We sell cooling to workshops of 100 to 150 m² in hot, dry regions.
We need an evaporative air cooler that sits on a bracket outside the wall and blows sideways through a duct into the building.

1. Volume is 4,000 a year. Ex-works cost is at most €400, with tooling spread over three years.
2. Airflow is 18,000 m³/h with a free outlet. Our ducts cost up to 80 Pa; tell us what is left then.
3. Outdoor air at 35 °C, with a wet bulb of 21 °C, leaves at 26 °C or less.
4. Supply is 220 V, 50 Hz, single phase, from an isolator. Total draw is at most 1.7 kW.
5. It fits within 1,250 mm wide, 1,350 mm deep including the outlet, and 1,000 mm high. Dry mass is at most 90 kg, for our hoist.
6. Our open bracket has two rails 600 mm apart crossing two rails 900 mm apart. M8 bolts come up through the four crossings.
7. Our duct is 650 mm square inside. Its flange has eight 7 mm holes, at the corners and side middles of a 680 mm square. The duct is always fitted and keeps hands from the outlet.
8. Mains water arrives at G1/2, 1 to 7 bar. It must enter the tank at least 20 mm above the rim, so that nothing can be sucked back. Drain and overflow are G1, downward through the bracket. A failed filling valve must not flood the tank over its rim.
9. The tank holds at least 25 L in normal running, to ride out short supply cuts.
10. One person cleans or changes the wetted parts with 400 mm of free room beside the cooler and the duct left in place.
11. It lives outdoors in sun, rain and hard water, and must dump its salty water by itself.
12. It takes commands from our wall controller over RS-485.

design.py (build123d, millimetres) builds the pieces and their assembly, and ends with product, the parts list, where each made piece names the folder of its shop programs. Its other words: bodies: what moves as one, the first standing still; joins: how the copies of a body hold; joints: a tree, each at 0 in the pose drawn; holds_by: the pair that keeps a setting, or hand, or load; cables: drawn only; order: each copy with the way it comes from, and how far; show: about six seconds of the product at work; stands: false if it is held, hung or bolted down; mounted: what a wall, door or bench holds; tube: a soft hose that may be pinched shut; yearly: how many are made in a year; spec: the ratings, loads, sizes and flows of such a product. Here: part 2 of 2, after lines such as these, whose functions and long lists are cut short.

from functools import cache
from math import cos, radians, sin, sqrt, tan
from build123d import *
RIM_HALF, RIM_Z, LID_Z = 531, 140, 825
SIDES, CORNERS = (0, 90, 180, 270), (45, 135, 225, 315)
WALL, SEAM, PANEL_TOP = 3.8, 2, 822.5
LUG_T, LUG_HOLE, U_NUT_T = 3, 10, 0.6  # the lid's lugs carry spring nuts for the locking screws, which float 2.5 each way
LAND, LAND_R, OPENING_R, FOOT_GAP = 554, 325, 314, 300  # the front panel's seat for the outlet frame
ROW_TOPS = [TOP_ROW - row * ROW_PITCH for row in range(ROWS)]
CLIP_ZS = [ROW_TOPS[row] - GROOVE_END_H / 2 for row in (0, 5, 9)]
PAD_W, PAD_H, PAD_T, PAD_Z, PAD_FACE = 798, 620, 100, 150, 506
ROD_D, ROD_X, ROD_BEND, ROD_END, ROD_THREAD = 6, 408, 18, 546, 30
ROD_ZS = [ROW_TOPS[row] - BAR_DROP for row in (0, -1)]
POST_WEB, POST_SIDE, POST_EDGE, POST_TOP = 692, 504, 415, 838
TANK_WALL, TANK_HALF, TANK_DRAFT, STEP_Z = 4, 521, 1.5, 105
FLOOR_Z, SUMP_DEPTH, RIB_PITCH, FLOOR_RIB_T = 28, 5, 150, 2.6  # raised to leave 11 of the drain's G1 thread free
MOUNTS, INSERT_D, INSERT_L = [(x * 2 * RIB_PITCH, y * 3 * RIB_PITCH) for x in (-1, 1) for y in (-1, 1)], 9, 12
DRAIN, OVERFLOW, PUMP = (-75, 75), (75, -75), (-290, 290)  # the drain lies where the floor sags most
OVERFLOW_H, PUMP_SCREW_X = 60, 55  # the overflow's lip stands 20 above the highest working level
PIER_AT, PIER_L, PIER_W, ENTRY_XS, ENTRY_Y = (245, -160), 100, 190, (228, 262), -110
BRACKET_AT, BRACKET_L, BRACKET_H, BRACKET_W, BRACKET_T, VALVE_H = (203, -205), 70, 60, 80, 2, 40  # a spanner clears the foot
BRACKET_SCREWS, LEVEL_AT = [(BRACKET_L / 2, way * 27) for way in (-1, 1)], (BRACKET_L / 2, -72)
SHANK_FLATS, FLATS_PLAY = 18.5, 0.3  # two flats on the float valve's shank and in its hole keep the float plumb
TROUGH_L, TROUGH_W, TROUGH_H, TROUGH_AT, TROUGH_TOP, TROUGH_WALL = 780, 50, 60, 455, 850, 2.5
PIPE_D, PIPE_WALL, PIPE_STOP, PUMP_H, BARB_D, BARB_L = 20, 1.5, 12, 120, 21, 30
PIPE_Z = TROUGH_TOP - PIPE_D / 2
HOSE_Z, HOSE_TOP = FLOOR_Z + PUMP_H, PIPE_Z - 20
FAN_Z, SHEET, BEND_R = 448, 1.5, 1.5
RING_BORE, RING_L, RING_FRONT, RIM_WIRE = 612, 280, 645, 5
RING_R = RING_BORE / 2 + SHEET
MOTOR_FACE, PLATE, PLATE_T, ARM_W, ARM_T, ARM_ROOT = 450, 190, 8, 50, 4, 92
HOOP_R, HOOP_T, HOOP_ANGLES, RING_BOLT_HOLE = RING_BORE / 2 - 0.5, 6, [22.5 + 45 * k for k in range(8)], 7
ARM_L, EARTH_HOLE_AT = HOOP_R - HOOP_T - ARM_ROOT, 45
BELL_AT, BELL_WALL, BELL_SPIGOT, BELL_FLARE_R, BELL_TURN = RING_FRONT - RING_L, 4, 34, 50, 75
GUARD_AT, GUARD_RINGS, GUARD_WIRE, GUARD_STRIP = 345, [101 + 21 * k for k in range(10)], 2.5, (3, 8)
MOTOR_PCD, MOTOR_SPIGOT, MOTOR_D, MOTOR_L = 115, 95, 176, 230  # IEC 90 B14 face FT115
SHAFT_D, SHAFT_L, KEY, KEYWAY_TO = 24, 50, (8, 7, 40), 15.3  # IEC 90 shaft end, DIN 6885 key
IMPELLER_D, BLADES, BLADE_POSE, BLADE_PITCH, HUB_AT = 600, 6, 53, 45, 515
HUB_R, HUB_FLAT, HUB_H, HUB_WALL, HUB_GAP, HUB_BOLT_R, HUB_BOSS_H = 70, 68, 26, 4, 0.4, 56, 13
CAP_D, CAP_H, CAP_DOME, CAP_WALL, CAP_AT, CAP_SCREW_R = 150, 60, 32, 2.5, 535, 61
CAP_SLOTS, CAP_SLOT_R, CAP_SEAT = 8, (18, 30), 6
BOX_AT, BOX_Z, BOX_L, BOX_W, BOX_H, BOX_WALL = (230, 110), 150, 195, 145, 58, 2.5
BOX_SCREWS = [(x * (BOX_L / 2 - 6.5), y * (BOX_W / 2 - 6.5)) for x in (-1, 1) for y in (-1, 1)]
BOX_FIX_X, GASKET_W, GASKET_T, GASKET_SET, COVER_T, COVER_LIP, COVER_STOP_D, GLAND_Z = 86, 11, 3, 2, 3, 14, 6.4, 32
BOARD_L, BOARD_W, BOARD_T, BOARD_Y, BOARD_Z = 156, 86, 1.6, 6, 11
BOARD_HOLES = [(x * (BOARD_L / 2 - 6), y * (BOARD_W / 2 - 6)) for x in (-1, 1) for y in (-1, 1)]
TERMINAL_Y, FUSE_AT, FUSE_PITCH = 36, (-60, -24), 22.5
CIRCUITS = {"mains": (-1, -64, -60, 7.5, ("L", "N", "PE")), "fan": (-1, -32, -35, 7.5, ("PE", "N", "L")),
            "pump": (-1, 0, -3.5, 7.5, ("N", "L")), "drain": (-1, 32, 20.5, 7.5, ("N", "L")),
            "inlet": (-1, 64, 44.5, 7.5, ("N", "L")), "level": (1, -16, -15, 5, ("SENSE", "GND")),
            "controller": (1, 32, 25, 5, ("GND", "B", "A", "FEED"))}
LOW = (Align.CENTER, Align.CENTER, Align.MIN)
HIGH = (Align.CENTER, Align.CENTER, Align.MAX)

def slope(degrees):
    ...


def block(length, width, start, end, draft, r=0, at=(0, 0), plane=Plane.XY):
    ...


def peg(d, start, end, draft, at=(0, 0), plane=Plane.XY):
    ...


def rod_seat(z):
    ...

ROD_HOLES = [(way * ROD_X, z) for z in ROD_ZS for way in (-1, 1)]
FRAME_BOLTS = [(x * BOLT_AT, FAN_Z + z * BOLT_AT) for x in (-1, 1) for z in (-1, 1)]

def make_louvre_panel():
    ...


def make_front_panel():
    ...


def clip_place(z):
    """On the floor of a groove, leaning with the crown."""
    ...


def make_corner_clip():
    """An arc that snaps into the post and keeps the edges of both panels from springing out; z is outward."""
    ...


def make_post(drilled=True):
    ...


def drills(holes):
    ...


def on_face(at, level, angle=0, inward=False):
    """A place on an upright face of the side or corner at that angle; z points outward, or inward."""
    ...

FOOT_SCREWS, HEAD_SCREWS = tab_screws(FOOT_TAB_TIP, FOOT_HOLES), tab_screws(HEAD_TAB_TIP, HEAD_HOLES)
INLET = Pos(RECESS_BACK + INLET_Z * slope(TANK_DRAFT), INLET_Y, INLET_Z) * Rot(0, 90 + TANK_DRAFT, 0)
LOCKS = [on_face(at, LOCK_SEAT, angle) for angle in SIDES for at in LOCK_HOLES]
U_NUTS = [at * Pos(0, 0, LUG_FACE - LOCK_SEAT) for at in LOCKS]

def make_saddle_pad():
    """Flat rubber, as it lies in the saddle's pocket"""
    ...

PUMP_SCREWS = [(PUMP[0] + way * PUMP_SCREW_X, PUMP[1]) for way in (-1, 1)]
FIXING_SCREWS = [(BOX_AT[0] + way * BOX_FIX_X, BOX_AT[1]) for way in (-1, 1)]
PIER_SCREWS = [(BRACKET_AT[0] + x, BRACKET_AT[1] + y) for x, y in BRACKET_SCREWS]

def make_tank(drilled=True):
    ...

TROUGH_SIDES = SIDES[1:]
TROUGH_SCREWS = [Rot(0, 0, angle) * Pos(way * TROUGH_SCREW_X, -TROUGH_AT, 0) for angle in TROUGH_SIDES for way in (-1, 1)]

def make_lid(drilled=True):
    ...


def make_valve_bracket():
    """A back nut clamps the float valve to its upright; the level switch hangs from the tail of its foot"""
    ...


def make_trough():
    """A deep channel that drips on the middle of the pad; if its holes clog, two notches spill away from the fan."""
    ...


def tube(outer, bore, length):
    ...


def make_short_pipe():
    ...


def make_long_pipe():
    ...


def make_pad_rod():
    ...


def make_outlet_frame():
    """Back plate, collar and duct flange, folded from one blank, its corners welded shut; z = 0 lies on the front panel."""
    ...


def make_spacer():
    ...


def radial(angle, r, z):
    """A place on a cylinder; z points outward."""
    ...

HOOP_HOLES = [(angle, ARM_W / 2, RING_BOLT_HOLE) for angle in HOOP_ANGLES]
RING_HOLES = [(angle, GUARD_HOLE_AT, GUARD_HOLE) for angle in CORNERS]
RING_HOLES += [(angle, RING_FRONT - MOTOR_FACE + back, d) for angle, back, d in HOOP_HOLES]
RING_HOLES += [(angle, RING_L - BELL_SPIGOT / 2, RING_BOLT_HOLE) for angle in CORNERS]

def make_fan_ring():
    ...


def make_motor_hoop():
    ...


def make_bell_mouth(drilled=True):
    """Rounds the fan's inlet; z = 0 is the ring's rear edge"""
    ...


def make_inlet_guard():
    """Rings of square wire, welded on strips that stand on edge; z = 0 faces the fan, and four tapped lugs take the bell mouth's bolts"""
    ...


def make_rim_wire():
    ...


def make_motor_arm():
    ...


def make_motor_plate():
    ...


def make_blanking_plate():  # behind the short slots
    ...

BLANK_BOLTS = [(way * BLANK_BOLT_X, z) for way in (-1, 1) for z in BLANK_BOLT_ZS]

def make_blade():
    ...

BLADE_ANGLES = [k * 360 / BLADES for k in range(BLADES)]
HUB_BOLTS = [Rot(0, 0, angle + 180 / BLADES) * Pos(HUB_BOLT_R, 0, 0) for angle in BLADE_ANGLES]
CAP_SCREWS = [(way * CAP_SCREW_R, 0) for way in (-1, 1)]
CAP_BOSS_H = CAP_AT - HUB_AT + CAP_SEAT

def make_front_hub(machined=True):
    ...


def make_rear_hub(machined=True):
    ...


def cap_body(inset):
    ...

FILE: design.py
def make_hub_cap():
    with BuildSketch() as slot:
        with BuildLine():
            tip = ThreePointArc((CAP_SLOT_R[1] - 2, -3.5), (CAP_SLOT_R[1], 0), (CAP_SLOT_R[1] - 2, 3.5))
            Polyline(tip @ 1, (CAP_SLOT_R[0], 1), (CAP_SLOT_R[0], -1), tip @ 0)
        make_face()
    with BuildPart() as p:
        add(cap_body(0))
        with BuildPart(mode=Mode.SUBTRACT):
            add(cap_body(CAP_WALL))
            add([peg(15.5, CAP_H, CAP_SEAT, 1, at) for at in CAP_SCREWS], mode=Mode.SUBTRACT)
        for at in CAP_SCREWS:
            add([peg(11, CAP_H, CAP_SEAT + CAP_WALL, 1, at), peg(4.6, CAP_SEAT + 3, 0, 1, at)], mode=Mode.SUBTRACT)
        with BuildSketch(Plane.XY.offset(CAP_H - 10)):
            with PolarLocations(0, CAP_SLOTS, -BLADE_POSE):
                add(slot.sketch)
        extrude(amount=10, mode=Mode.SUBTRACT)
    return p.part


# ---- Control box

def gland_place(side, x):
    return Pos(x, side * (BOX_W / 2 - (BOX_H - GLAND_Z) * slope(1)), GLAND_Z) * Rot(-side * 91, 0, 0)


BOX_GLANDS = [gland_place(side, x) for side, x, *_ in CIRCUITS.values()]
BOX_HOLES = [(at, 16.5, BOX_WALL + 6) for at in BOX_GLANDS]


def box_body(inset):
    return block(BOX_L - 2 * inset, BOX_W - 2 * inset, BOX_H, inset, 1, 6 - inset)


def make_control_box(drilled=True):
    feet = [(x, y + BOARD_Y) for x, y in BOARD_HOLES]
    with BuildPart() as p:
        add(box_body(0))
        add(box_body(BOX_WALL), mode=Mode.SUBTRACT)
        add([peg(9.5, 1, BOX_H, 0.5, at) for at in BOX_SCREWS] + [peg(6.5, 1, BOARD_Z, 1, at) for at in feet])
        add([block(BOARD_L - 30, 1.8, 1, BOARD_Z, 1, at=(0, BOARD_Y + way * (BOARD_W / 2 - 1.5))) for way in (-1, 1)])  # ledges by the terminals
        for at in BOX_SCREWS:
            add([peg(2.9, BOX_H, BOX_H - 16, 0.5, at), peg(5.5, 0, BOX_H - 19, 1, at)], mode=Mode.SUBTRACT)
        add([peg(2.3, BOARD_Z, 1.8, 0.5, at) for at in feet], mode=Mode.SUBTRACT)
        add([peg(4.8, 0, 4, 1, (way * BOX_FIX_X, 0)) for way in (-1, 1)], mode=Mode.SUBTRACT)
        if drilled:
            add(drills(BOX_HOLES), mode=Mode.SUBTRACT)
    return p.part


def make_box_cover():
    """Its deep lip keeps it flat on the gasket, and four stops set the squeeze."""
    with BuildPart() as p:
        add(block(BOX_L + 6.5, BOX_W + 6.5, -COVER_LIP, COVER_T, 1, 9))
        add(block(BOX_L + 1.5, BOX_W + 1.5, -COVER_LIP, 0, 1, 6.5), mode=Mode.SUBTRACT)
        add([peg(COVER_STOP_D, 0, -GASKET_SET, 1, at) for at in BOX_SCREWS])
        add([peg(4, -GASKET_SET, COVER_T, 0.5, at) for at in BOX_SCREWS], mode=Mode.SUBTRACT)
    return p.part


def make_box_gasket():
    with BuildPart() as p:
        with BuildSketch():
            RectangleRounded(BOX_L, BOX_W, 6)
            RectangleRounded(BOX_L - 2 * GASKET_W, BOX_W - 2 * GASKET_W, 3, mode=Mode.SUBTRACT)
            with Locations(BOX_SCREWS):
                Circle(COVER_STOP_D / 2, mode=Mode.SUBTRACT)
        extrude(amount=GASKET_T)
    return p.part


def make_board():
    with BuildPart() as p:
        with BuildSketch():
            Rectangle(BOARD_L, BOARD_W)
            with Locations(BOARD_HOLES):
                Circle(1.6, mode=Mode.SUBTRACT)
            with Locations((FUSE_AT[0], FUSE_AT[1] + FUSE_PITCH / 2)):  # for the fuse holder's peg
                Circle(1.35, mode=Mode.SUBTRACT)
        extrude(amount=BOARD_T)
    return p.part


# ---- Bought parts

def stack(*steps, bore=0):
    """Round steps along z, each (diameter, from, to); a negative diameter is a hexagon across flats."""
    with BuildPart() as p:
        for d, start, end in steps:
            with BuildSketch(Plane.XY.offset(start)):
                Circle(d / 2) if d > 0 else RegularPolygon(-d / 2, 6, major_radius=False)
            extrude(amount=end - start)
        if bore:
            Hole(bore / 2)
    return p.part


def pan_screw(d, length, head, high):
    with BuildPart() as p:
        Cylinder(head / 2, high, align=LOW)
        fillet(p.edges().sort_by(Axis.Z)[-1], high / 2)
        with BuildSketch(Plane.XY.offset(high)):
            Rectangle(d, d / 5)
            Rectangle(d / 5, d)
        extrude(amount=-high / 2, mode=Mode.SUBTRACT)
        Cylinder(d / 2, length, align=HIGH)
    return p.part


def cap_screw(d, length, head, key):
    with BuildPart() as p:
        add(stack((head, 0, d), (d, -length, 0)))
        add(stack((-key, d / 2, d)), mode=Mode.SUBTRACT)
    return p.part


def make_ring_bolt():
    with BuildPart() as p:
        Cylinder(5.25, 3.3, align=LOW)
        fillet(p.edges().sort_by(Axis.Z)[-1], 2.8)
        add(stack((6, -20, 0)))
        add(stack((-4, 1.2, 3.3)), mode=Mode.SUBTRACT)
    return p.part


def make_wing_nut():
    with BuildPart() as p:
        Cone(6, 4.8, 7.8, align=LOW)
        with BuildSketch(Plane.XZ) as wings:
            Polygon((4, 2.8), (6, 2.8), (15, 11), (15, 15.6), (9, 15.6), (4, 7.8), align=None)
            fillet(wings.vertices().sort_by(Axis.Y)[-2:], 2.5)
            mirror(about=Plane.YZ)
        extrude(amount=1.2, both=True)
        Hole(3)
    return p.part


def make_u_nut():
    with BuildPart() as p:
        with Locations((0, -1, 0)):
            Box(18, 20.2, LUG_T + 2 * U_NUT_T, align=HIGH)
        with Locations((0, 0, -U_NUT_T)):
            Box(18, 21, LUG_T, align=HIGH, mode=Mode.SUBTRACT)
        add(stack((8, -LUG_T - 6, -LUG_T - U_NUT_T)))
        Hole(2.5)
    return p.part


def make_pad():
    with BuildPart() as p:
        with BuildSketch(Plane.XZ):
            with Locations((0, PAD_H / 2)):
                Rectangle(PAD_W, PAD_H)
                with GridLocations(24, 120, 32, 5):
                    Rectangle(12, 108, mode=Mode.SUBTRACT)
        extrude(amount=-PAD_T, clean=False)
        chamfer([e for e in p.edges().filter_by(Axis.Z).group_by(Axis.Y)[-1] if e.length > PAD_H - 1], 10)
    return p.part


SHOULDER = HUB_AT - HUB_H - MOTOR_FACE  # the shaft's shoulder, ahead of the motor's face


def make_motor():
    with BuildPart() as p:
        add(stack((MOTOR_SPIGOT, 0, 3), (140, -16, 0), (MOTOR_D - 20, -MOTOR_L, -16)))
        with Locations((0, 0, -30)), PolarLocations(MOTOR_D / 2 - 6, 24, 7.5):
            Box(12, 3, MOTOR_L - 50, align=HIGH)
        with Locations((0, -MOTOR_D / 2 - 5, -150)):
            Box(90, 50, 110)  # terminal box with the run capacitor
        with PolarLocations(MOTOR_PCD / 2, 4, 45):
            Cylinder(4, 15, align=HIGH, mode=Mode.SUBTRACT)
        Cylinder(15.1, 2 * MOTOR_L - 40, mode=Mode.SUBTRACT)
    return p.part


def make_motor_shaft():
    end = SHOULDER + SHAFT_L
    with BuildPart() as p:
        add(stack((30, 25 - MOTOR_L, SHOULDER), (SHAFT_D - 0.02, SHOULDER, end)))
        chamfer(p.edges().sort_by(Axis.Z)[-1], 1)
        add(Pos(SHAFT_D / 2 - 4, 0, end - SHAFT_L / 2) * make_key(), mode=Mode.SUBTRACT)
        add(stack((8, end - 20, end)), mode=Mode.SUBTRACT)
    return p.part


def make_key():
    with BuildPart() as p:
        with BuildSketch(Plane.YZ):
            SlotOverall(KEY[2], KEY[0], rotation=90)
        extrude(amount=KEY[1])
    return p.part


G_HALF, G_ONE = 20.96, 33.25  # major diameters of G1/2 and G1
SPIGOT_L, BACK_NUT_H = 23, 6  # of drain and overflow
SEAL_T, SEAL_SET = 2, 1.6  # flat rubber washers, free and squeezed
SOLENOID_L, SHANK_L, LEVEL_L = 60, 24, 116  # the solenoid's G1/2 threads are sealed with PTFE tape
# A swivel union seals the solenoid on the end of the float valve's shank at any angle; levels from its nut's mouth
UNION_GRIP, UNION_NUT_L, UNION_L, UNION_BORE, UNION_NECK_D, UNION_FACE_D = 10, 16, 26, 12, 15, 18.5
UNION_FACE = UNION_GRIP + SEAL_SET
UNION_LIP = UNION_FACE + 2
# A flat float for shallow water, on a 15 : 1 lever: it shuts at 34 (1 bar) to 41 (7 bar) of water
NOZZLE_D, PIVOT, FLOAT_ARM, FLOAT_DROP, FLOAT_SWING, FLOAT_SIZE = 3, (-12, 0, 30), 180, 105, 6, (40, 100, 80)


def make_inlet_strainer():
    """z points out of the tank to the G1/2 nipple for the supply hose, -x up."""
    with BuildPart() as p:
        add(stack((G_HALF, -SHANK_L, 0), (30, 0, 3), (24, 3, 17), (G_HALF, 17, 28)))
        with Locations(Location((0, 0, 10), (0, -90, 0))):
            Cylinder(6.5, 18, align=LOW)
        with Locations((-18, 0, 10)):
            Sphere(6)
        Hole(7)
    return p.part


def make_inlet_hose():
    """From its swivel nut on the tank connector up to its male tail in the solenoid"""
    start, end = Plane(HOSE_NUT * Pos(0, 0, 28)), Plane(SOLENOID * Pos(0, 0, -24))
    with BuildPart() as p:
        with BuildLine() as path:
            Spline(start.origin, end.origin, tangents=[start.z_dir, end.z_dir], tangent_scalars=[1.3, 1.3])
        with BuildSketch(start):
            Circle(6.5)
            Circle(4, mode=Mode.SUBTRACT)
        sweep(path=path.line)
        add([HOSE_NUT * stack((-24, 0, 14), (16, 14, 29), bore=8.4), SOLENOID * stack((16, -25, -8), (-22, -8, 0), (G_HALF, 0, 10), bore=8.4)])
        add(HOSE_NUT * stack((G_HALF, 0, 10)), mode=Mode.SUBTRACT)
    return p.part


def make_inlet_solenoid():
    with BuildPart() as p:
        add(stack((-32, 0, 8), (29, 8, SOLENOID_L), bore=12))
        add([stack((G_HALF, 0, 15)), stack((G_HALF, SOLENOID_L - 15, SOLENOID_L))], mode=Mode.SUBTRACT)
        with Locations((30, 0, SOLENOID_L / 2 + 4)):
            Box(40, 30, 30)
    return p.part


def make_union_nut():
    with BuildPart() as p:
        add(stack((-24, 0, UNION_NUT_L), bore=UNION_NECK_D + 0.3))
        add(stack((G_HALF, 0, UNION_LIP)), mode=Mode.SUBTRACT)
    return p.part


def make_union_tail():
    """The captive nut draws its collar against the flat washer; its G1/2 thread goes into the solenoid."""
    return stack((UNION_FACE_D, UNION_FACE, UNION_LIP), (UNION_NECK_D, UNION_LIP, UNION_L - 8), (-22, UNION_L - 8, UNION_L),
                 (G_HALF, UNION_L, UNION_L + UNION_GRIP), bore=UNION_BORE)


def make_float_valve():
    """z points into the tank, x up; the lever's heel shuts the nozzle, and a hood turns the jet down."""
    with BuildPart() as p:
        Cylinder(G_HALF / 2, SHANK_L, align=HIGH)
        Box(2 * G_HALF, SHANK_FLATS, SHANK_L, align=HIGH, mode=Mode.INTERSECT)
        add(stack((-26, 0, 8), (18, 8, 23), (NOZZLE_D + 2, 23, PIVOT[2] - 4), bore=NOZZLE_D))
        add(stack((UNION_BORE, -SHANK_L, 18)), mode=Mode.SUBTRACT)
        with Locations([(-4, way * 6.7, 29) for way in (-1, 1)]):
            Box(28, 3, 20)
        with Locations((9, 0, 29)):
            Box(2, 16.4, 20)
        with Locations(Location(PIVOT, (90, 0, 0))):
            Cylinder(2, 14)
    return p.part


def make_float():
    """Lever, stem and float about the pivot, with the valve shut."""
    stem = Vector(FLOAT_SIZE[0] / 2 - FLOAT_DROP - 5, 0, FLOAT_ARM)
    with BuildPart() as p:
        with Locations((7, 0, 1)):
            Box(22, 10, 10)
        add(Solid.make_cylinder(3, stem.length, Plane((0, 0, 0), z_dir=stem)))
        with Locations((-FLOAT_DROP, 0, FLOAT_ARM)):
            body = Box(*FLOAT_SIZE, mode=Mode.PRIVATE)
        add(body.solid().fillet(6, body.edges()))
        Cylinder(2.1, 10, rotation=(90, 0, 0), mode=Mode.SUBTRACT)
    return p.part

def make_pump():
    with BuildPart() as p:
        with BuildSketch():
            SlotCenterToCenter(2 * PUMP_SCREW_X, 18)
            with GridLocations(2 * PUMP_SCREW_X, 0, 2, 1):
                Circle(2.4, mode=Mode.SUBTRACT)
        extrude(amount=4)
        add(stack((88, 0, 30), (76, 30, PUMP_H), (BARB_D, PUMP_H, PUMP_H + BARB_L)))
        add(stack((15, 5, PUMP_H + BARB_L)), mode=Mode.SUBTRACT)
        with Locations((0, 0, 9)), PolarLocations(0, 4, 22.5, 180):
            Box(100, 16, 9, mode=Mode.SUBTRACT)
    return p.part


def make_manifold():
    """Three solvent sockets for 20 mm pipe, and a hose barb below."""
    with BuildPart() as p:
        with Locations(PIPE_WAYS):
            Cylinder(13, 30, align=LOW)
        add(stack((27, -20, 14), (BARB_D, -20 - BARB_L, -20)))
        with Locations(PIPE_WAYS):
            Cylinder(7, 30, align=LOW, mode=Mode.SUBTRACT)
            with Locations((0, 0, PIPE_STOP)):
                Cylinder(PIPE_D / 2 + 0.05, 30, align=LOW, mode=Mode.SUBTRACT)
        add(stack((15, -20 - BARB_L, 9)), mode=Mode.SUBTRACT)
    return p.part


PIPE_WAYS = [Rot(0, -90, 0), Rot(-90, 0, 0), Rot(0, 90, 0)]


def make_hose_clamp():
    with BuildPart() as p:
        add(tube(27.4, 26, 9))
        with Locations((17, 0, 4.5)):
            Box(8, 18, 9)
    return p.part


def make_drain_valve():
    with BuildPart() as p:
        add(stack((G_ONE, -SPIGOT_L, 0), (52, 0, 3), (44, 3, 70), (64, 70, 125)))
        add(stack((25, -SPIGOT_L, 20)), mode=Mode.SUBTRACT)
        with Locations((0, 0, 10)), PolarLocations(0, 2, 0, 180):
            Box(60, 16, 14, mode=Mode.SUBTRACT)
    return p.part


def thread(male, d, pitch, start, end, at=Location()):
    return {"male": male, "d": d, "pitch": pitch, "from": list((at * Pos(0, 0, start)).position), "to": list((at * Pos(0, 0, end)).position)}


# ---- Places

def upside_down(x, y, z):
    return Pos(x, y, z) * Rot(180, 0, 0)


def on_axis(level):
    return on_face((0, FAN_Z), level)


HUB = on_axis(HUB_AT) * Rot(0, 0, BLADE_POSE)
SHAFT = on_axis(MOTOR_FACE) * Rot(0, 0, BLADE_POSE)
ARMS = [on_axis(MOTOR_FACE) * Rot(0, 0, angle) * Pos(ARM_ROOT, 0, 0) for angle in SIDES]
MOTOR_SEATS = [on_axis(MOTOR_FACE + PLATE_T) * Rot(0, 0, angle) * Pos(MOTOR_PCD / 2, 0, 0) for angle in CORNERS]
EARTH = ARMS[0] * Pos(EARTH_HOLE_AT, 0, -ARM_W / 2) * Rot(-90, 0, 0)
BOX = Pos(*BOX_AT, BOX_Z)

MANIFOLD = Pos(*PUMP, PIPE_Z)
STRAINER = INLET * Pos(0, 0, SEAL_SET)
HOSE_NUT = STRAINER * upside_down(0, 0, 10 - SHANK_L)
BRACKET = Pos(*BRACKET_AT, BOX_Z)
VALVE = BRACKET * Pos(0, 0, VALVE_H) * Rot(0, -90, 0)
UNION = VALVE * upside_down(0, 0, UNION_GRIP - SHANK_L)
SOLENOID = UNION * upside_down(0, 0, UNION_L + SOLENOID_L)
LEVEL = BRACKET * Pos(LEVEL_AT)
ENTRIES = [Pos(x, ENTRY_Y, BOX_Z) for x in ENTRY_XS]
RING_BOLTS = [on_axis(RING_FRONT) * radial(angle, RING_R, -back) for angle, back, d in RING_HOLES if d == RING_BOLT_HOLE]
HOOP_BOLTS, BELL_BOLTS = RING_BOLTS[:len(HOOP_HOLES)], RING_BOLTS[len(HOOP_HOLES):]
FLOOR_FITTINGS = [(*DRAIN, FLOOR_Z - SUMP_DEPTH), (*OVERFLOW, FLOOR_Z)]
ROD_SEATS = [on_face(at, rod_seat(at[1]), angle) for angle in TROUGH_SIDES for at in ROD_HOLES]
NUT_SEATS = [on_face(at, POST_SIDE - WALL, inward=True) for at in BLANK_BOLTS]
NUT_SEATS += [at * upside_down(0, 0, HOOP_R - RING_R - HOOP_T - 0.05) for at in HOOP_BOLTS]
FRAME_SEATS = [on_face(at, level, inward=level < LAND) for level in (LAND + SHEET, POST_SIDE) for at in FRAME_BOLTS]
BOX_ENTRIES = [BOX * at for at in BOX_GLANDS]
GLANDS = [(at, BOX_WALL) for at in BOX_ENTRIES] + [(at, TANK_WALL) for at in ENTRIES]

if __name__ == "__main__":
    louvre_panel, pad, pad_rod, post, clip = make_louvre_panel(), make_pad(), make_pad_rod(), make_post(), make_corner_clip()
    trough, short_pipe, arm, blade = make_trough(), make_short_pipe(), make_motor_arm(), make_blade()
    wing_nut, large_washer, hose_clamp = make_wing_nut(), tube(25, 6.4, 1.5), make_hose_clamp()
    cabinet_screw, fitting_screw = pan_screw(4.8, 16, 9.1, 4), pan_screw(4.2, 13, 8, 3.5)
    cover_screw, board_screw = pan_screw(3.5, 16, 6.6, 2.9), pan_screw(2.9, 9.5, 5.5, 2.4)
    plate_screw, cap_fixing = pan_screw(6, 16, 12, 4.6), pan_screw(4, 12, 8, 3.1)
    locking_screw, u_nut = pan_screw(5, 16, 9.5, 3.7), make_u_nut()
    hub_screw, motor_screw = cap_screw(6, 25, 10, 5), cap_screw(8, 20, 13, 6)
    lock_washer, cap_washer = tube(14.8, 8.2, 2), tube(7.6, 4.2, 0.9)
    toothed_washer, screw_seal = tube(10, 5.3, 0.6), tube(9, 4.2, 1.5)
    lock_nut, washer, ring_bolt = stack((-10, 0, 5.2), (9.4, 5.2, 7), bore=6), tube(12, 6.4, 1.6), make_ring_bolt()
    frame_bolt, frame_nut = stack((8, -70, 0), (-13, 0, 5.3)), stack((-13, 0, 6.8), (12.2, 6.8, 9.2), bore=8)
    frame_washer, spacer, insert = tube(16, 8.4, 1.6), make_spacer(), stack((INSERT_D, -INSERT_L, 0), bore=8)
    gland, gland_nut = stack((16, -8, 0), (-19, 0, 3.5), (15.2, 3.5, 5.5), (21.2, 5.5, 25), bore=9), stack((-22, 0, 4), bore=16)
    floor_seal, back_nut = tube(50, G_ONE + 0.3, SEAL_T), stack((-42, 0, BACK_NUT_H), bore=G_ONE)
    inlet_nut = stack((-30, 0, BACK_NUT_H), bore=G_HALF)

    assembly = Compound(children=[
        Location() * make_tank(),  # Tank-1
        *[upside_down(*at, 0) * insert for at in MOUNTS],  # Insert
        Location() * make_saddle_pad(),  # Saddle pad-1
        Location() * make_lid(),  # Lid-1
        *[Rot(0, 0, angle) * post for angle in CORNERS],  # Post
        *[at * cabinet_screw for at in FOOT_SCREWS + HEAD_SCREWS],  # Post screw
        Location() * make_front_panel(),  # Front panel-1
        *[Rot(0, 0, angle) * louvre_panel for angle in TROUGH_SIDES],  # Louvre panel
        *[at * locking_screw for at in LOCKS],  # Locking screw
        *[at * u_nut for at in U_NUTS],  # U-nut
        *[Rot(0, 0, angle) * clip_place(z) * clip for angle in CORNERS for z in CLIP_ZS],  # Corner clip
        *[Rot(0, 0, angle) * Pos(0, -PAD_FACE, PAD_Z) * pad for angle in TROUGH_SIDES],  # Pad
        *[Rot(0, 0, angle) * Pos(0, 0, z) * pad_rod for angle in TROUGH_SIDES for z in ROD_ZS],  # Pad rod
        *[at * large_washer for at in ROD_SEATS],  # Large washer
        *[at * Pos(0, 0, 1.5) * Rot(0, 0, 70) * wing_nut for at in ROD_SEATS],  # Wing nut
        on_face((0, 0), POST_SIDE) * make_blanking_plate(),  # Blanking plate-1
        *[on_face(at, PAD_FACE) * plate_screw for at in BLANK_BOLTS],  # Plate screw
        *[at * washer for at in NUT_SEATS],  # Washer
        *[at * Pos(0, 0, 1.6) * lock_nut for at in NUT_SEATS],  # Lock nut
        on_axis(LAND) * make_outlet_frame(),  # Outlet frame-1
        *[on_face(at, PAD_FACE) * spacer for at in FRAME_BOLTS],  # Spacer
        *[at * frame_washer for at in FRAME_SEATS],  # Frame washer
        *[at * Pos(0, 0, 1.6) * frame_bolt for at in FRAME_SEATS[:4]],  # Frame bolt
        *[at * Pos(0, 0, 1.6) * frame_nut for at in FRAME_SEATS[4:]],  # Frame nut
        on_axis(RING_FRONT) * make_fan_ring(),  # Fan ring-1
        on_axis(RING_FRONT - RIM_WIRE / 2) * make_rim_wire(),  # Rim wire-1
        on_axis(BELL_AT) * make_bell_mouth(),  # Bell mouth-1
        on_axis(GUARD_AT) * make_inlet_guard(),  # Inlet guard-1
        *[at * ring_bolt for at in RING_BOLTS],  # Ring bolt
        on_axis(MOTOR_FACE) * Rot(0, 0, 45) * make_motor_hoop(),  # Motor hoop-1
        *[at * arm for at in ARMS],  # Motor arm
        on_axis(MOTOR_FACE) * Rot(0, 0, 45) * make_motor_plate(),  # Motor plate-1
        *[EARTH * Rot(side, 0, 0) * Pos(0, 0, ARM_T / 2) * toothed_washer for side in (0, 180)],  # Toothed washer
        EARTH * Pos(0, 0, ARM_T / 2 + 0.6) * pan_screw(5, 12, 9.5, 3.7),  # Earth screw-1
        EARTH * upside_down(0, 0, -ARM_T / 2 - 0.6) * stack((-8, 0, 4.7), bore=5),  # Earth nut-1
        on_axis(MOTOR_FACE) * make_motor(),  # Motor-1
        *[at * lock_washer for at in [*MOTOR_SEATS, HUB * Pos(0, 0, HUB_H + 3)]],  # Lock washer
        *[at * Pos(0, 0, 2) * motor_screw for at in MOTOR_SEATS],  # Motor screw
        SHAFT * make_motor_shaft(),  # Motor shaft-1
        SHAFT * Pos(SHAFT_D / 2 - 4, 0, SHOULDER + SHAFT_L / 2) * make_key(),  # Key-1
        HUB * Rot(180, 0, 0) * make_rear_hub(),  # Rear hub-1
        HUB * make_front_hub(),  # Front hub-1
        *[HUB * Rot(0, 0, angle) * Rot(BLADE_PITCH, 0, 0) * blade for angle in BLADE_ANGLES],  # Blade
        *[HUB * at * Pos(0, 0, HUB_BOSS_H) * hub_screw for at in HUB_BOLTS],  # Hub screw
        HUB * Pos(0, 0, HUB_H) * tube(36, 8.4, 3),  # Shaft washer-1
        HUB * Pos(0, 0, HUB_H + 5) * cap_screw(8, 20, 13, 6),  # Shaft screw-1
        HUB * Pos(0, 0, CAP_AT - HUB_AT) * make_hub_cap(),  # Hub cap-1
        *[HUB * Pos(*at, CAP_BOSS_H + CAP_WALL) * cap_washer for at in CAP_SCREWS],  # Cap washer
        *[HUB * Pos(*at, CAP_BOSS_H + CAP_WALL + 0.9) * cap_fixing for at in CAP_SCREWS],  # Cap screw
        STRAINER * make_inlet_strainer(),  # Inlet strainer-1
        INLET * tube(30, G_HALF + 0.3, SEAL_T),  # Inlet seal-1
        INLET * upside_down(0, 0, -TANK_WALL) * inlet_nut,  # Inlet nut-1
        Location() * make_inlet_hose(),  # Inlet hose-1
        BRACKET * make_valve_bracket(),  # Valve bracket-1
        *[Pos(*at, BOX_Z + BRACKET_T) * fitting_screw for at in PIER_SCREWS],  # Bracket screw
        SOLENOID * make_inlet_solenoid(),  # Inlet solenoid-1
        UNION * make_union_tail(),  # Union tail-1
        UNION * make_union_nut(),  # Union nut-1
        UNION * Pos(0, 0, UNION_GRIP) * tube(UNION_FACE_D, UNION_BORE, SEAL_T),  # Union seal-1
        VALVE * upside_down(0, 0, -BRACKET_T) * inlet_nut,  # Inlet nut-2
        VALVE * make_float_valve(),  # Float valve-1
        VALVE * Pos(PIVOT) * Rot(0, -FLOAT_SWING, 0) * make_float(),  # Float-1
        *[Pos(at) * floor_seal for at in FLOOR_FITTINGS],  # Floor seal
        Pos(FLOOR_FITTINGS[0]) * Pos(0, 0, SEAL_SET) * make_drain_valve(),  # Drain valve-1
        Pos(FLOOR_FITTINGS[1]) * Pos(0, 0, SEAL_SET) * stack((G_ONE, -SPIGOT_L, 0), (52, 0, 3), (32, 3, OVERFLOW_H), bore=25),  # Overflow pipe-1
        *[upside_down(x, y, z - TANK_WALL) * back_nut for x, y, z in FLOOR_FITTINGS],  # Back nut
        LEVEL * upside_down(0, 0, 0) * stack((10, -14, 0), (20, 0, 3), (8, 3, LEVEL_L), (26, LEVEL_L - 24, LEVEL_L - 6)),  # Level switch-1
        LEVEL * Pos(0, 0, BRACKET_T) * stack((-16, 0, 5), bore=10),  # Switch nut-1
        Pos(*PUMP, FLOOR_Z) * make_pump(),  # Pump-1
        *[Pos(*at, FLOOR_Z + 4) * fitting_screw for at in PUMP_SCREWS],  # Pump screw
        Pos(*PUMP, HOSE_Z) * tube(26, PIPE_D, HOSE_TOP - HOSE_Z),  # Riser hose-1
        *[Pos(*PUMP, z) * hose_clamp for z in (HOSE_Z + 8, HOSE_TOP - 17)],  # Hose clamp
        MANIFOLD * make_manifold(),  # Manifold-1
        *[MANIFOLD * way * Pos(0, 0, PIPE_STOP) * short_pipe for way in PIPE_WAYS[:2]],  # Short pipe
        MANIFOLD * PIPE_WAYS[2] * Pos(0, 0, PIPE_STOP) * make_long_pipe(),  # Long pipe-1
        *[Rot(0, 0, angle) * Pos(0, -TROUGH_AT, 0) * trough for angle in TROUGH_SIDES],  # Trough
        *[at * upside_down(0, 0, TROUGH_TOP - 3) * fitting_screw for at in TROUGH_SCREWS],  # Trough screw
        BOX * make_control_box(),  # Control box-1
        *[Pos(*at, BOX_Z + BOX_WALL) * screw_seal for at in FIXING_SCREWS],  # Screw seal
        *[Pos(*at, BOX_Z + BOX_WALL + 1.2) * fitting_screw for at in FIXING_SCREWS],  # Box screw
        BOX * Pos(0, BOARD_Y, BOARD_Z) * make_board(),  # Board-1
        *[BOX * Pos(x, y + BOARD_Y, BOARD_Z + BOARD_T) * board_screw for x, y in BOARD_HOLES],  # Board screw
        BOX * Pos(0, 0, BOX_H) * make_box_gasket(),  # Box gasket-1
        BOX * Pos(0, 0, BOX_H + GASKET_SET) * make_box_cover(),  # Box cover-1
        *[BOX * Pos(*at, BOX_H + GASKET_SET + COVER_T) * cover_screw for at in BOX_SCREWS],  # Cover screw
        *[at * gland for at, _ in GLANDS],  # Gland
        *[at * upside_down(0, 0, -wall) * gland_nut for at, wall in GLANDS],  # Gland nut
    ])

CABINET, PAINT, DARK = "#cfcfc6 plastic", "#d3d6c4 paint", "#2b2c30 plastic"


def made(name, material, finish, **more):
    return {name: {"folder": name.lower().replace(" ", "_"), "material": material, "finish": finish, **more}}


def bought(name, material, finish, grams, *threads):
    return {"bought": name, "material": material, "finish": finish, "grams": grams, "threads": list(threads)}


def springy(name, grams, *threads):
    return bought(name, "stainless spring steel 301", "stainless steel", grams, *threads)


def stainless(name):
    return {"bought": name, "material": "stainless steel 304", "finish": "stainless steel"}


def copies(name, first, last=None):
    """Copies first to last; with one number, all up to it."""
    return [f"{name}-{k}" for k in (range(first, last + 1) if last else range(1, first + 1))]


def put(names, way=(0, 0, 1), travel=60, **more):
    return {"put": [names] if isinstance(names, str) else names, "from": list(way), "travel": travel, **more}


def outward(angle):
    return (round(sin(radians(angle)), 6), round(-cos(radians(angle)), 6), 0)


def inward(angle):
    return outward(angle + 180)


def out_of(place, way=1):
    return tuple(Plane(place).z_dir * way)


def each(name, places, first=1, way=1, travel=30):
    """One step a copy, each along its own axis."""
    return [put(f"{name}-{k}", out_of(at, way), travel) for k, at in enumerate(places, first)]


UP, DOWN, AHEAD, BEHIND = (0, 0, 1), (0, 0, -1), outward(0), inward(0)


def bolted(places, first):
    """Ring bolts from outside; their washers and nuts are numbered after the blanking plate's."""
    return each("Ring bolt", places, first) + [step for name in ("Washer", "Lock nut") for step in each(name, places, first + len(BLANK_BOLTS), -1)]


def swung_in(name, angle):
    """A panel's foot goes behind the tank's rim, then its top swings in."""
    hinge = {"at": [RIM_HALF * v for v in outward(angle)[:2]] + [RIM_Z], "axis": outward(angle + 90), "angle": 14}
    return {"put": [name], "turn": hinge, "path": [[0, 0, 20], [200 * v for v in outward(angle)]]}


def panel_steps(k, angle):
    four = (4 * k - 3, 4 * k)
    return [{"group": f"side {k}", "steps": [
                {"put": [f"Louvre panel-{k}"]}, put(f"Pad-{k}", inward(angle), 120),
                put(copies("Pad rod", 2 * k - 1, 2 * k), inward(angle), 160),
                put(copies("Large washer", *four), outward(angle), 30), put(copies("Wing nut", *four), outward(angle), 30)]},
            swung_in(f"@side {k}", angle)]


def cable(d, finish, *points):
    return {"d": d, "finish": finish, "through": [["cabinet", list(at), list(way)] for at, way in points]}


def through(place, inward=True):
    """The two ends of a gland, the way a cable passes it."""
    ends = [((place * Pos(0, 0, z)).position, out_of(place, -1 if inward else 1)) for z in (30, -12)]
    return ends if inward else ends[::-1]

GLAND_OF = dict(zip(CIRCUITS, BOX_ENTRIES))
MOTOR_BOX = Vector(0, 205 - MOTOR_FACE, FAN_Z - MOTOR_D / 2 - 15)
CABLE_STARTS = {
    "mains": [((ENTRY_XS[0], ENTRY_Y, 5), UP), *through(ENTRIES[0], False), ((190, -75, 220), (-1, 1, 0))],
    "fan": [(MOTOR_BOX, BEHIND), ((170, -130, 270), (1, 1, -1))],
    "pump": [((PUMP[0] + 26, PUMP[1], HOSE_Z), UP), ((-130, 0, 200), (1, -1, 0)), ((170, -60, 165), (1, 0, 0))],
    "drain": [((*DRAIN, FLOOR_Z + 121), UP), ((90, 10, 240), (1, -1, 0)), ((230, -60, 235), (1, 0, -0.5))],
    "inlet": [((SOLENOID * Pos(40, 15, 34)).position, BEHIND), ((285, -85, 235), BEHIND)],
    "level": [((LEVEL * Pos(0, 0, 14)).position, UP), ((350, -200, 240), BEHIND), ((360, 200, 230), BEHIND), ((260, 275, 200), (-1, 0, 0))],
    "controller": [((ENTRY_XS[1], ENTRY_Y, 5), UP), *through(ENTRIES[1], False), ((345, -30, 215), (0.3, 1, 0)), ((345, 220, 190), (-0.3, 1, 0))]}
CORE_COLOURS = {"L": "brown", "N": "blue", "PE": "green"}
CABLES = [cable(8, "black rubber", *CABLE_STARTS[name], *through(GLAND_OF[name])) for name in CIRCUITS]

CABLES += [cable(2.5, CORE_COLOURS.get(core, "grey") + " plastic", through(GLAND_OF[name])[1],
                 ((BOX * Pos(x + k * pitch, BOARD_Y + side * TERMINAL_Y, BOARD_Z + BOARD_T + 4)).position, (0, -side, 0)))
           for name, (side, _, x, pitch, cores) in CIRCUITS.items() for k, core in enumerate(cores)]
CABLES.append(cable(3, "green plastic", (MOTOR_BOX + Vector(30, 0, 0), BEHIND),
                    ((130, -280, 465), AHEAD), ((EARTH * Pos(0, 0, 3)).position, AHEAD)))

MOTOR = "fan motor 220 V 1100 W, 4 poles, IP55, IEC 90 B14, long shaft with its shoulder 39 out, with capacitor and thermal cut-out"  # one speed
FLOAT_VALVE = "float valve G1/2, 1 to 7 bar, 3 mm nozzle, shank 24 long with two flats"
SWIVEL_UNION = "swivel union G1/2, captive nut x male, flat faced, 10 bar"
DRAIN_VALVE = "electric drain valve G1 220 V 5 W, spring return, class II, IP67"

product = {
    "name": "Side-discharge evaporative air cooler",
    "yearly": 4000,
    "pieces": {
        # the PP of the cabinet is a UV-stabilised grade
        **made("Tank", "PP", CABINET), **made("Lid", "PP", CABINET), **made("Post", "PP", CABINET),
        **made("Louvre panel", "PP", CABINET), **made("Front panel", "PP", CABINET), **made("Corner clip", "PP", CABINET),
        **made("Trough", "PP", "black plastic"), **made("Short pipe", "PVC", "grey plastic"), **made("Long pipe", "PVC", "grey plastic"),
        **made("Pad rod", "stainless steel 304", "stainless steel", threads=[
            {"male": True, "d": ROD_D, "pitch": 1, "from": [way * ROD_X, -ROD_END, 0], "to": [way * ROD_X, ROD_THREAD - ROD_END, 0]}
            for way in (-1, 1)]),
        **made("Blanking plate", "galvanised steel DX51D", "dark grey paint"),
        **made("Outlet frame", "galvanised steel DX51D", PAINT), **made("Fan ring", "galvanised steel DX51D", PAINT),
        **made("Rim wire", "mild steel S235", PAINT), **made("Bell mouth", "PP", CABINET),
        **made("Inlet guard", "stainless steel 304", "stainless steel"),
        **made("Motor arm", "mild steel S235", "zinc steel"), **made("Motor plate", "mild steel S235", "zinc steel"),
        **made("Motor hoop", "mild steel S235", "zinc steel"),
        **made("Spacer", "stainless steel 304", "stainless steel"), **made("Valve bracket", "stainless steel 304", "stainless steel"),
        **made("Front hub", "aluminium A380", "aluminium"), **made("Rear hub", "aluminium A380", "aluminium"),
        **made("Blade", "PA6-GF30", DARK), **made("Hub cap", "PA6-GF30", "#55575c plastic"),
        **made("Control box", "ABS V0", "grey plastic"), **made("Box cover", "ABS V0", "grey plastic"),
        **made("Box gasket", "foam", "black rubber"), **made("Board", "FR4", "green plastic"),
        "Pad": bought("cellulose cooling pad 798 x 620 x 100", "card", "#14201a paint", 1800),
        "Motor": bought(MOTOR, "aluminium", "#2b2c30 paint", 12000, *[
            {"male": False, "d": 8, "pitch": 1.25, "from": [*at, 0], "to": [*at, -15]}
            for at in [[MOTOR_PCD / 2 * v for v in outward(a)[:2]] for a in CORNERS]]),
        "Motor shaft": bought(MOTOR, "steel", "steel", 1500, thread(False, 8, 1.25, SHOULDER + SHAFT_L, SHOULDER + SHAFT_L - 20)),
        "Key": bought("parallel key DIN 6885 A 8x7x40", "steel", "steel", 17),
        "Shaft washer": bought("shaft end washer 8.4 x 36 x 3", "stainless steel 304", "stainless steel", 23),
        "Lock washer": springy("spring lock washer DIN 127 B8", 2),
        "Cap washer": springy("spring lock washer DIN 127 B4", 0.2), "Toothed washer": springy("serrated lock washer DIN 6798 A5.3", 0.3),
        "Screw seal": bought("flat rubber washer 4.2 x 9 x 1.5", "rubber EPDM", "black rubber", 0.1),
        "Large washer": bought("large washer 6.4 x 25 x 1.5", "stainless steel 304", "stainless steel", 5),
        "Inlet strainer": bought("tank connector G1/2 with strainer and check valve", "acetal (POM)", "black plastic", 20,
                                 thread(True, G_HALF, 1.814, 0, -SHANK_L)),
        "Inlet seal": bought("flat rubber washer 21 x 30 x 2", "rubber EPDM", "black rubber", 1),
        "Inlet nut": bought("back nut G1/2", "PP", "black plastic", 3, thread(False, G_HALF, 1.814, 0, BACK_NUT_H)),
        "Inlet hose": bought("braided flexible connector G1/2 female x male, 300 long, 10 bar", "stainless steel 304", "stainless steel", 90,
                             thread(False, G_HALF, 1.814, 0, 10, HOSE_NUT), thread(True, G_HALF, 1.814, 0, 10, SOLENOID)),
        "Saddle pad": bought("rubber pad 130 x 80 x 4", "rubber EPDM", "black rubber", 50),
        "Inlet solenoid": bought("solenoid water valve G1/2 220 V 6 W, normally closed, class II, IP67", "PA6", "white plastic", 130,
                                 thread(False, G_HALF, 1.814, 0, 15), thread(False, G_HALF, 1.814, SOLENOID_L - 15, SOLENOID_L)),
        "Union nut": bought(SWIVEL_UNION, "brass CW617N", "brass", 23, thread(False, G_HALF, 1.814, 0, UNION_LIP)),
        "Union tail": bought(SWIVEL_UNION, "brass CW617N", "brass", 45, thread(True, G_HALF, 1.814, UNION_L, UNION_L + UNION_GRIP)),
        "Union seal": bought("flat rubber washer 12 x 18.5 x 2", "rubber EPDM", "black rubber", 0.4),
        "Float valve": bought(FLOAT_VALVE, "acetal (POM)", "white plastic", 25, thread(True, G_HALF, 1.814, 0, -SHANK_L)),
        "Float": bought(FLOAT_VALVE, "PP", "white plastic", 45),
        "Floor seal": bought("flat rubber washer 33 x 50 x 2", "rubber EPDM", "black rubber", 3),
        "Drain valve": bought(DRAIN_VALVE, "PP", "black plastic", 300, thread(True, G_ONE, 2.309, 0, -SPIGOT_L)),
        "Overflow pipe": bought("overflow standpipe G1", "PP", "black plastic", 30, thread(True, G_ONE, 2.309, 0, -SPIGOT_L)),
        "Back nut": bought("back nut G1", "PP", "black plastic", 6, thread(False, G_ONE, 2.309, 0, BACK_NUT_H)),
        "Level switch": bought("reed float level switch M10, top mounting, 5 V", "PP", "white plastic", 20, thread(True, 10, 1.5, 0, -14)),
        "Switch nut": stainless("ISO4035 M10"),
        "Pump": bought("submersible pump 220 V 50 W, 30 L/min, class II, IP68, with thermal cut-out", "PP", "black plastic", 900),
        "Riser hose": {**bought("EPDM water hose 20 x 26", "rubber EPDM", "black rubber", 170), "tube": 26},
        "Hose clamp": bought("worm-drive hose clip 20-32", "stainless steel 304", "stainless steel", 15),
        "Manifold": bought("PVC four-way fitting 20 mm with hose barb", "PVC", "grey plastic", 35),
        "U-nut": springy("spring clip nut M5", 3, thread(False, 5, 0.8, -LUG_T - U_NUT_T, -LUG_T - 6)),
        "Gland": {"bought": "GLAND M16"},
        "Gland nut": bought("gland lock nut M16x1.5", "PA6", "grey plastic", 1, thread(False, 16, 1.5, 0, 4)),
        "Insert": {"bought": "INSERT M8x12"},
        "Frame bolt": stainless("ISO4017 M8x70"), "Frame washer": stainless("ISO7089 M8"), "Frame nut": stainless("ISO7040 M8"),
        "Ring bolt": stainless("ISO7380 M6x20"),  # their seats are masked down to the zinc, so that they earth the ring; the guard's four are set in thread-locking compound
        "Bracket screw": stainless("TAPPING 4.2x13"),
        "Post screw": stainless("TAPPING 4.8x16"), "Locking screw": stainless("ISO7045 M5x16"),
        "Pump screw": stainless("TAPPING 4.2x13"), "Trough screw": stainless("TAPPING 4.2x13"), "Box screw": stainless("TAPPING 4.2x13"),
        "Cover screw": stainless("TAPPING 3.5x16"), "Board screw": stainless("TAPPING 2.9x9.5"),
        "Plate screw": stainless("ISO7045 M6x16"), "Cap screw": stainless("ISO7045 M4x12"),
        "Earth screw": stainless("ISO7045 M5x12"), "Earth nut": stainless("ISO4032 M5"),
        "Motor screw": stainless("ISO4762 M8x20"),
        "Hub screw": stainless("ISO4762 M6x25"), "Shaft screw": stainless("ISO4762 M8x20"),  # both set in thread-locking compound
        "Wing nut": stainless("DIN315 M6"), "Lock nut": stainless("ISO7040 M6"), "Washer": stainless("ISO7089 M6")},
    "bodies": {
        "cabinet": ["Tank-1"],
        "impeller": ["Motor shaft-1", "Key-1", "Rear hub-1", "Front hub-1", "Shaft washer-1", "Lock washer-5", "Shaft screw-1", "Hub cap-1",
                     *copies("Blade", BLADES), *copies("Hub screw", BLADES), *copies("Cap washer", 2), *copies("Cap screw", 2)],
        "float": ["Float-1"]},
    "joins": [
        # MIG welds, touched up with zinc primer on the sheet; the frame's four corners and the rim wire's ends are welded too
        *[["Fan ring-1", other, "weld"] for other in ("Outlet frame-1", "Rim wire-1")],
        *[[other, arm, "weld"] for other in ("Motor plate-1", "Motor hoop-1") for arm in copies("Motor arm", 4)],
        *[[insert, "Tank-1", "press"] for insert in copies("Insert", len(MOUNTS))],
        *[[side, "Lid-1", "snap"] for side in copies("Louvre panel", 3)],
        *[[blade, half, "clamp"] for blade in copies("Blade", BLADES) for half in ("Front hub-1", "Rear hub-1")],
        *[[clip, f"Post-{k // len(CLIP_ZS) + 1}", "snap"] for k, clip in enumerate(copies("Corner clip", 12))],
        *[[pipe, "Manifold-1", "glue"] for pipe in [*copies("Short pipe", 2), "Long pipe-1"]],
        *[[clamp, "Riser hose-1", "clamp"] for clamp in copies("Hose clamp", 2)],
        *[[nut, "Lid-1", "clamp"] for nut in copies("U-nut", len(LOCKS))],
        ["Riser hose-1", "Pump-1", "press"], ["Riser hose-1", "Manifold-1", "press"]],
    "joints": [
        {"name": "fan", "type": "hinge", "on": "cabinet", "moves": "impeller", "at": [0, -HUB_AT, FAN_Z], "axis": [0, 1, 0]},
        {"name": "float", "type": "hinge", "on": "cabinet", "moves": "float", "at": (VALVE * Pos(PIVOT)).position, "axis": [0, 1, 0],
         "range": [0, FLOAT_SWING], "holds_by": "load"}],  # open at 0
    "cables": CABLES,
    "order": [
        {"put": ["Tank-1"]},
        put(copies("Insert", len(MOUNTS)), DOWN, 30), put("Saddle pad-1"),
        put(copies("Floor seal", 2)), put(["Drain valve-1", "Overflow pipe-1"]), put(copies("Back nut", 2), DOWN, 30),
        put("Inlet seal-1", out_of(INLET)), put("Inlet strainer-1", out_of(INLET)),
        put("Inlet nut-1", out_of(INLET, -1), 30), put("Inlet hose-1", out_of(INLET, -1), 15),
        # the swivel nuts of hose and union are tightened last, with the bracket screwed down and the coil upright
        put("Inlet solenoid-1", out_of(VALVE), 30), put(["Union tail-1", "Union nut-1"], out_of(VALVE), 30), put("Union seal-1", out_of(VALVE), 30),
        {"group": "valves", "steps": [
            {"put": ["Valve bracket-1"]}, put(["Float valve-1", "Float-1"], out_of(VALVE), 30), put("Inlet nut-2", out_of(VALVE, -1), 30),
            put("Level switch-1", DOWN, 30), put("Switch nut-1")]},
        {"put": ["@valves"], "path": [out_of(VALVE, BRACKET_L), [0, 0, 200]]}, put(copies("Bracket screw", 2)),
        put("Pump-1"), put(copies("Pump screw", 2)), put("Riser hose-1"), put(copies("Hose clamp", 2), UP, 700),
        {"group": "control box", "steps": [
            {"put": ["Control box-1"]}, *each("Gland", BOX_ENTRIES), *each("Gland nut", BOX_ENTRIES, way=-1, travel=10),
            put("Board-1"), put(copies("Board screw", 4))]},
        put("@control box"), put(copies("Screw seal", 2)), put(copies("Box screw", 2)),
        *each("Gland", ENTRIES, 8), *each("Gland nut", ENTRIES, 8, -1),
        put(copies("Post", 4), UP, 140), *each("Post screw", FOOT_SCREWS),
        put("Blanking plate-1"), put(copies("Plate screw", 4), AHEAD),
        put(copies("Washer", 4), BEHIND, 20), put(copies("Lock nut", 4), BEHIND, 20),
        swung_in("Front panel-1", 0), put(copies("Spacer", 4), AHEAD),
        {"group": "impeller", "steps": [
            {"put": ["Rear hub-1"]}, put(copies("Blade", BLADES), AHEAD), put("Front hub-1", AHEAD), put(copies("Hub screw", BLADES), AHEAD)]},
        {"group": "motor bracket", "steps": [
            {"put": ["Motor plate-1"]}, put(copies("Motor arm", 4), BEHIND), put("Motor hoop-1", BEHIND)]},
        {"group": "fan unit", "steps": [
            {"put": ["Fan ring-1"]}, put("Outlet frame-1", AHEAD, 120), put("Rim wire-1", AHEAD), put("@motor bracket", BEHIND, 120),
            *bolted(HOOP_BOLTS, 1),
            put("Toothed washer-1", out_of(EARTH), 20), put("Earth screw-1", out_of(EARTH), 20),
            put("Toothed washer-2", out_of(EARTH, -1), 20), put("Earth nut-1", out_of(EARTH, -1), 20),
            put(["Motor-1", "Motor shaft-1"], BEHIND, 200), put(copies("Lock washer", 4), AHEAD), put(copies("Motor screw", 4), AHEAD),
            put("Key-1", tuple(Plane(SHAFT).x_dir), 20), put("@impeller", AHEAD, 200), put("Shaft washer-1", AHEAD),
            put("Lock washer-5", AHEAD), put("Shaft screw-1", AHEAD),
            put("Hub cap-1", AHEAD), put(copies("Cap washer", 2), AHEAD), put(copies("Cap screw", 2), AHEAD)]},
        put("@fan unit", AHEAD, 400),
        put(copies("Frame washer", 4), AHEAD, 100), put(copies("Frame bolt", 4), AHEAD, 170),
        *[{"put": names, "path": [[0, 30, 0], [0, 0, 150], [0, 200, 0], [0, 0, 600]]} for names in (copies("Frame washer", 5, 8), copies("Frame nut", 4))],
        {"put": ["Bell mouth-1"], "path": [[0, 45, 0], [0, 0, 150], [0, 150, 0], [0, 0, 600]]},
        {"put": ["Inlet guard-1"], "path": [[0, 135, 0], [0, 0, 750]]}, *each("Ring bolt", BELL_BOLTS, len(HOOP_BOLTS) + 1),
        put("Box gasket-1"), put("Box cover-1"), put(copies("Cover screw", 4)),  # once the fan is wired
        {"group": "pipes", "steps": [
            {"put": ["Manifold-1"]}, *each("Short pipe", PIPE_WAYS[:2]), *each("Long pipe", PIPE_WAYS[2:])]},
        {"group": "top", "steps": [
            {"put": ["Lid-1"]}, put(copies("U-nut", len(LOCKS)), DOWN), put("@pipes", DOWN),
            put(copies("Trough", 3), DOWN), put(copies("Trough screw", 6), DOWN)]},
        put("@top", UP, 140),
        *[{"put": [f"Post screw-{k}"], "path": [out_of(at, 125), [0, 0, -200], [0.7 * at.position.X, 0, 0]]}
          for k, at in enumerate(HEAD_SCREWS, 9)],
        *[step for k, angle in enumerate(TROUGH_SIDES, 1) for step in panel_steps(k, angle)],
        *each("Locking screw", LOCKS, travel=60),
        *each("Corner clip", [Rot(0, 0, angle) * clip_place(z) for angle in CORNERS for z in CLIP_ZS])],
    "show": [{"move": {"float": FLOAT_SWING}, "seconds": 1.5}, {"move": {"fan": 1800}, "seconds": 4.5, "steady": True}],
    "stands": False, "mounted": ["Tank-1"],
    "spec": {"volts": 220, "watts": 1500,  # drawn from the mains, with 1100 at the fan's shaft
             "size": [1150, 1210, 950], "grams": 80000,
             "mates": [["Inlet strainer-1", "G1/2"], ["Drain valve-1", "G1"], ["Overflow pipe-1", "G1"], ["Insert-1", "M8"]],
             "flows": [{"of": "air", "in": [PAD_FACE + 20, 60, ROW_TOPS[4] - 27], "out": [200, -MOTOR_FACE - 20, FAN_Z + 72]},
                       {"of": "water", "in": [*PUMP, HOSE_Z], "out": [TROUGH_AT, 0, PIPE_Z - 10]},
                       {"of": "water", "bar": 7, "bore": NOZZLE_D, "in": (STRAINER * Pos(0, 0, 10)).position,
                        "out": (VALVE * Pos(-5, 0, PIVOT[2] - 5.5)).position, "open": {"float": 0}, "shut": {"float": FLOAT_SWING}}]},
}
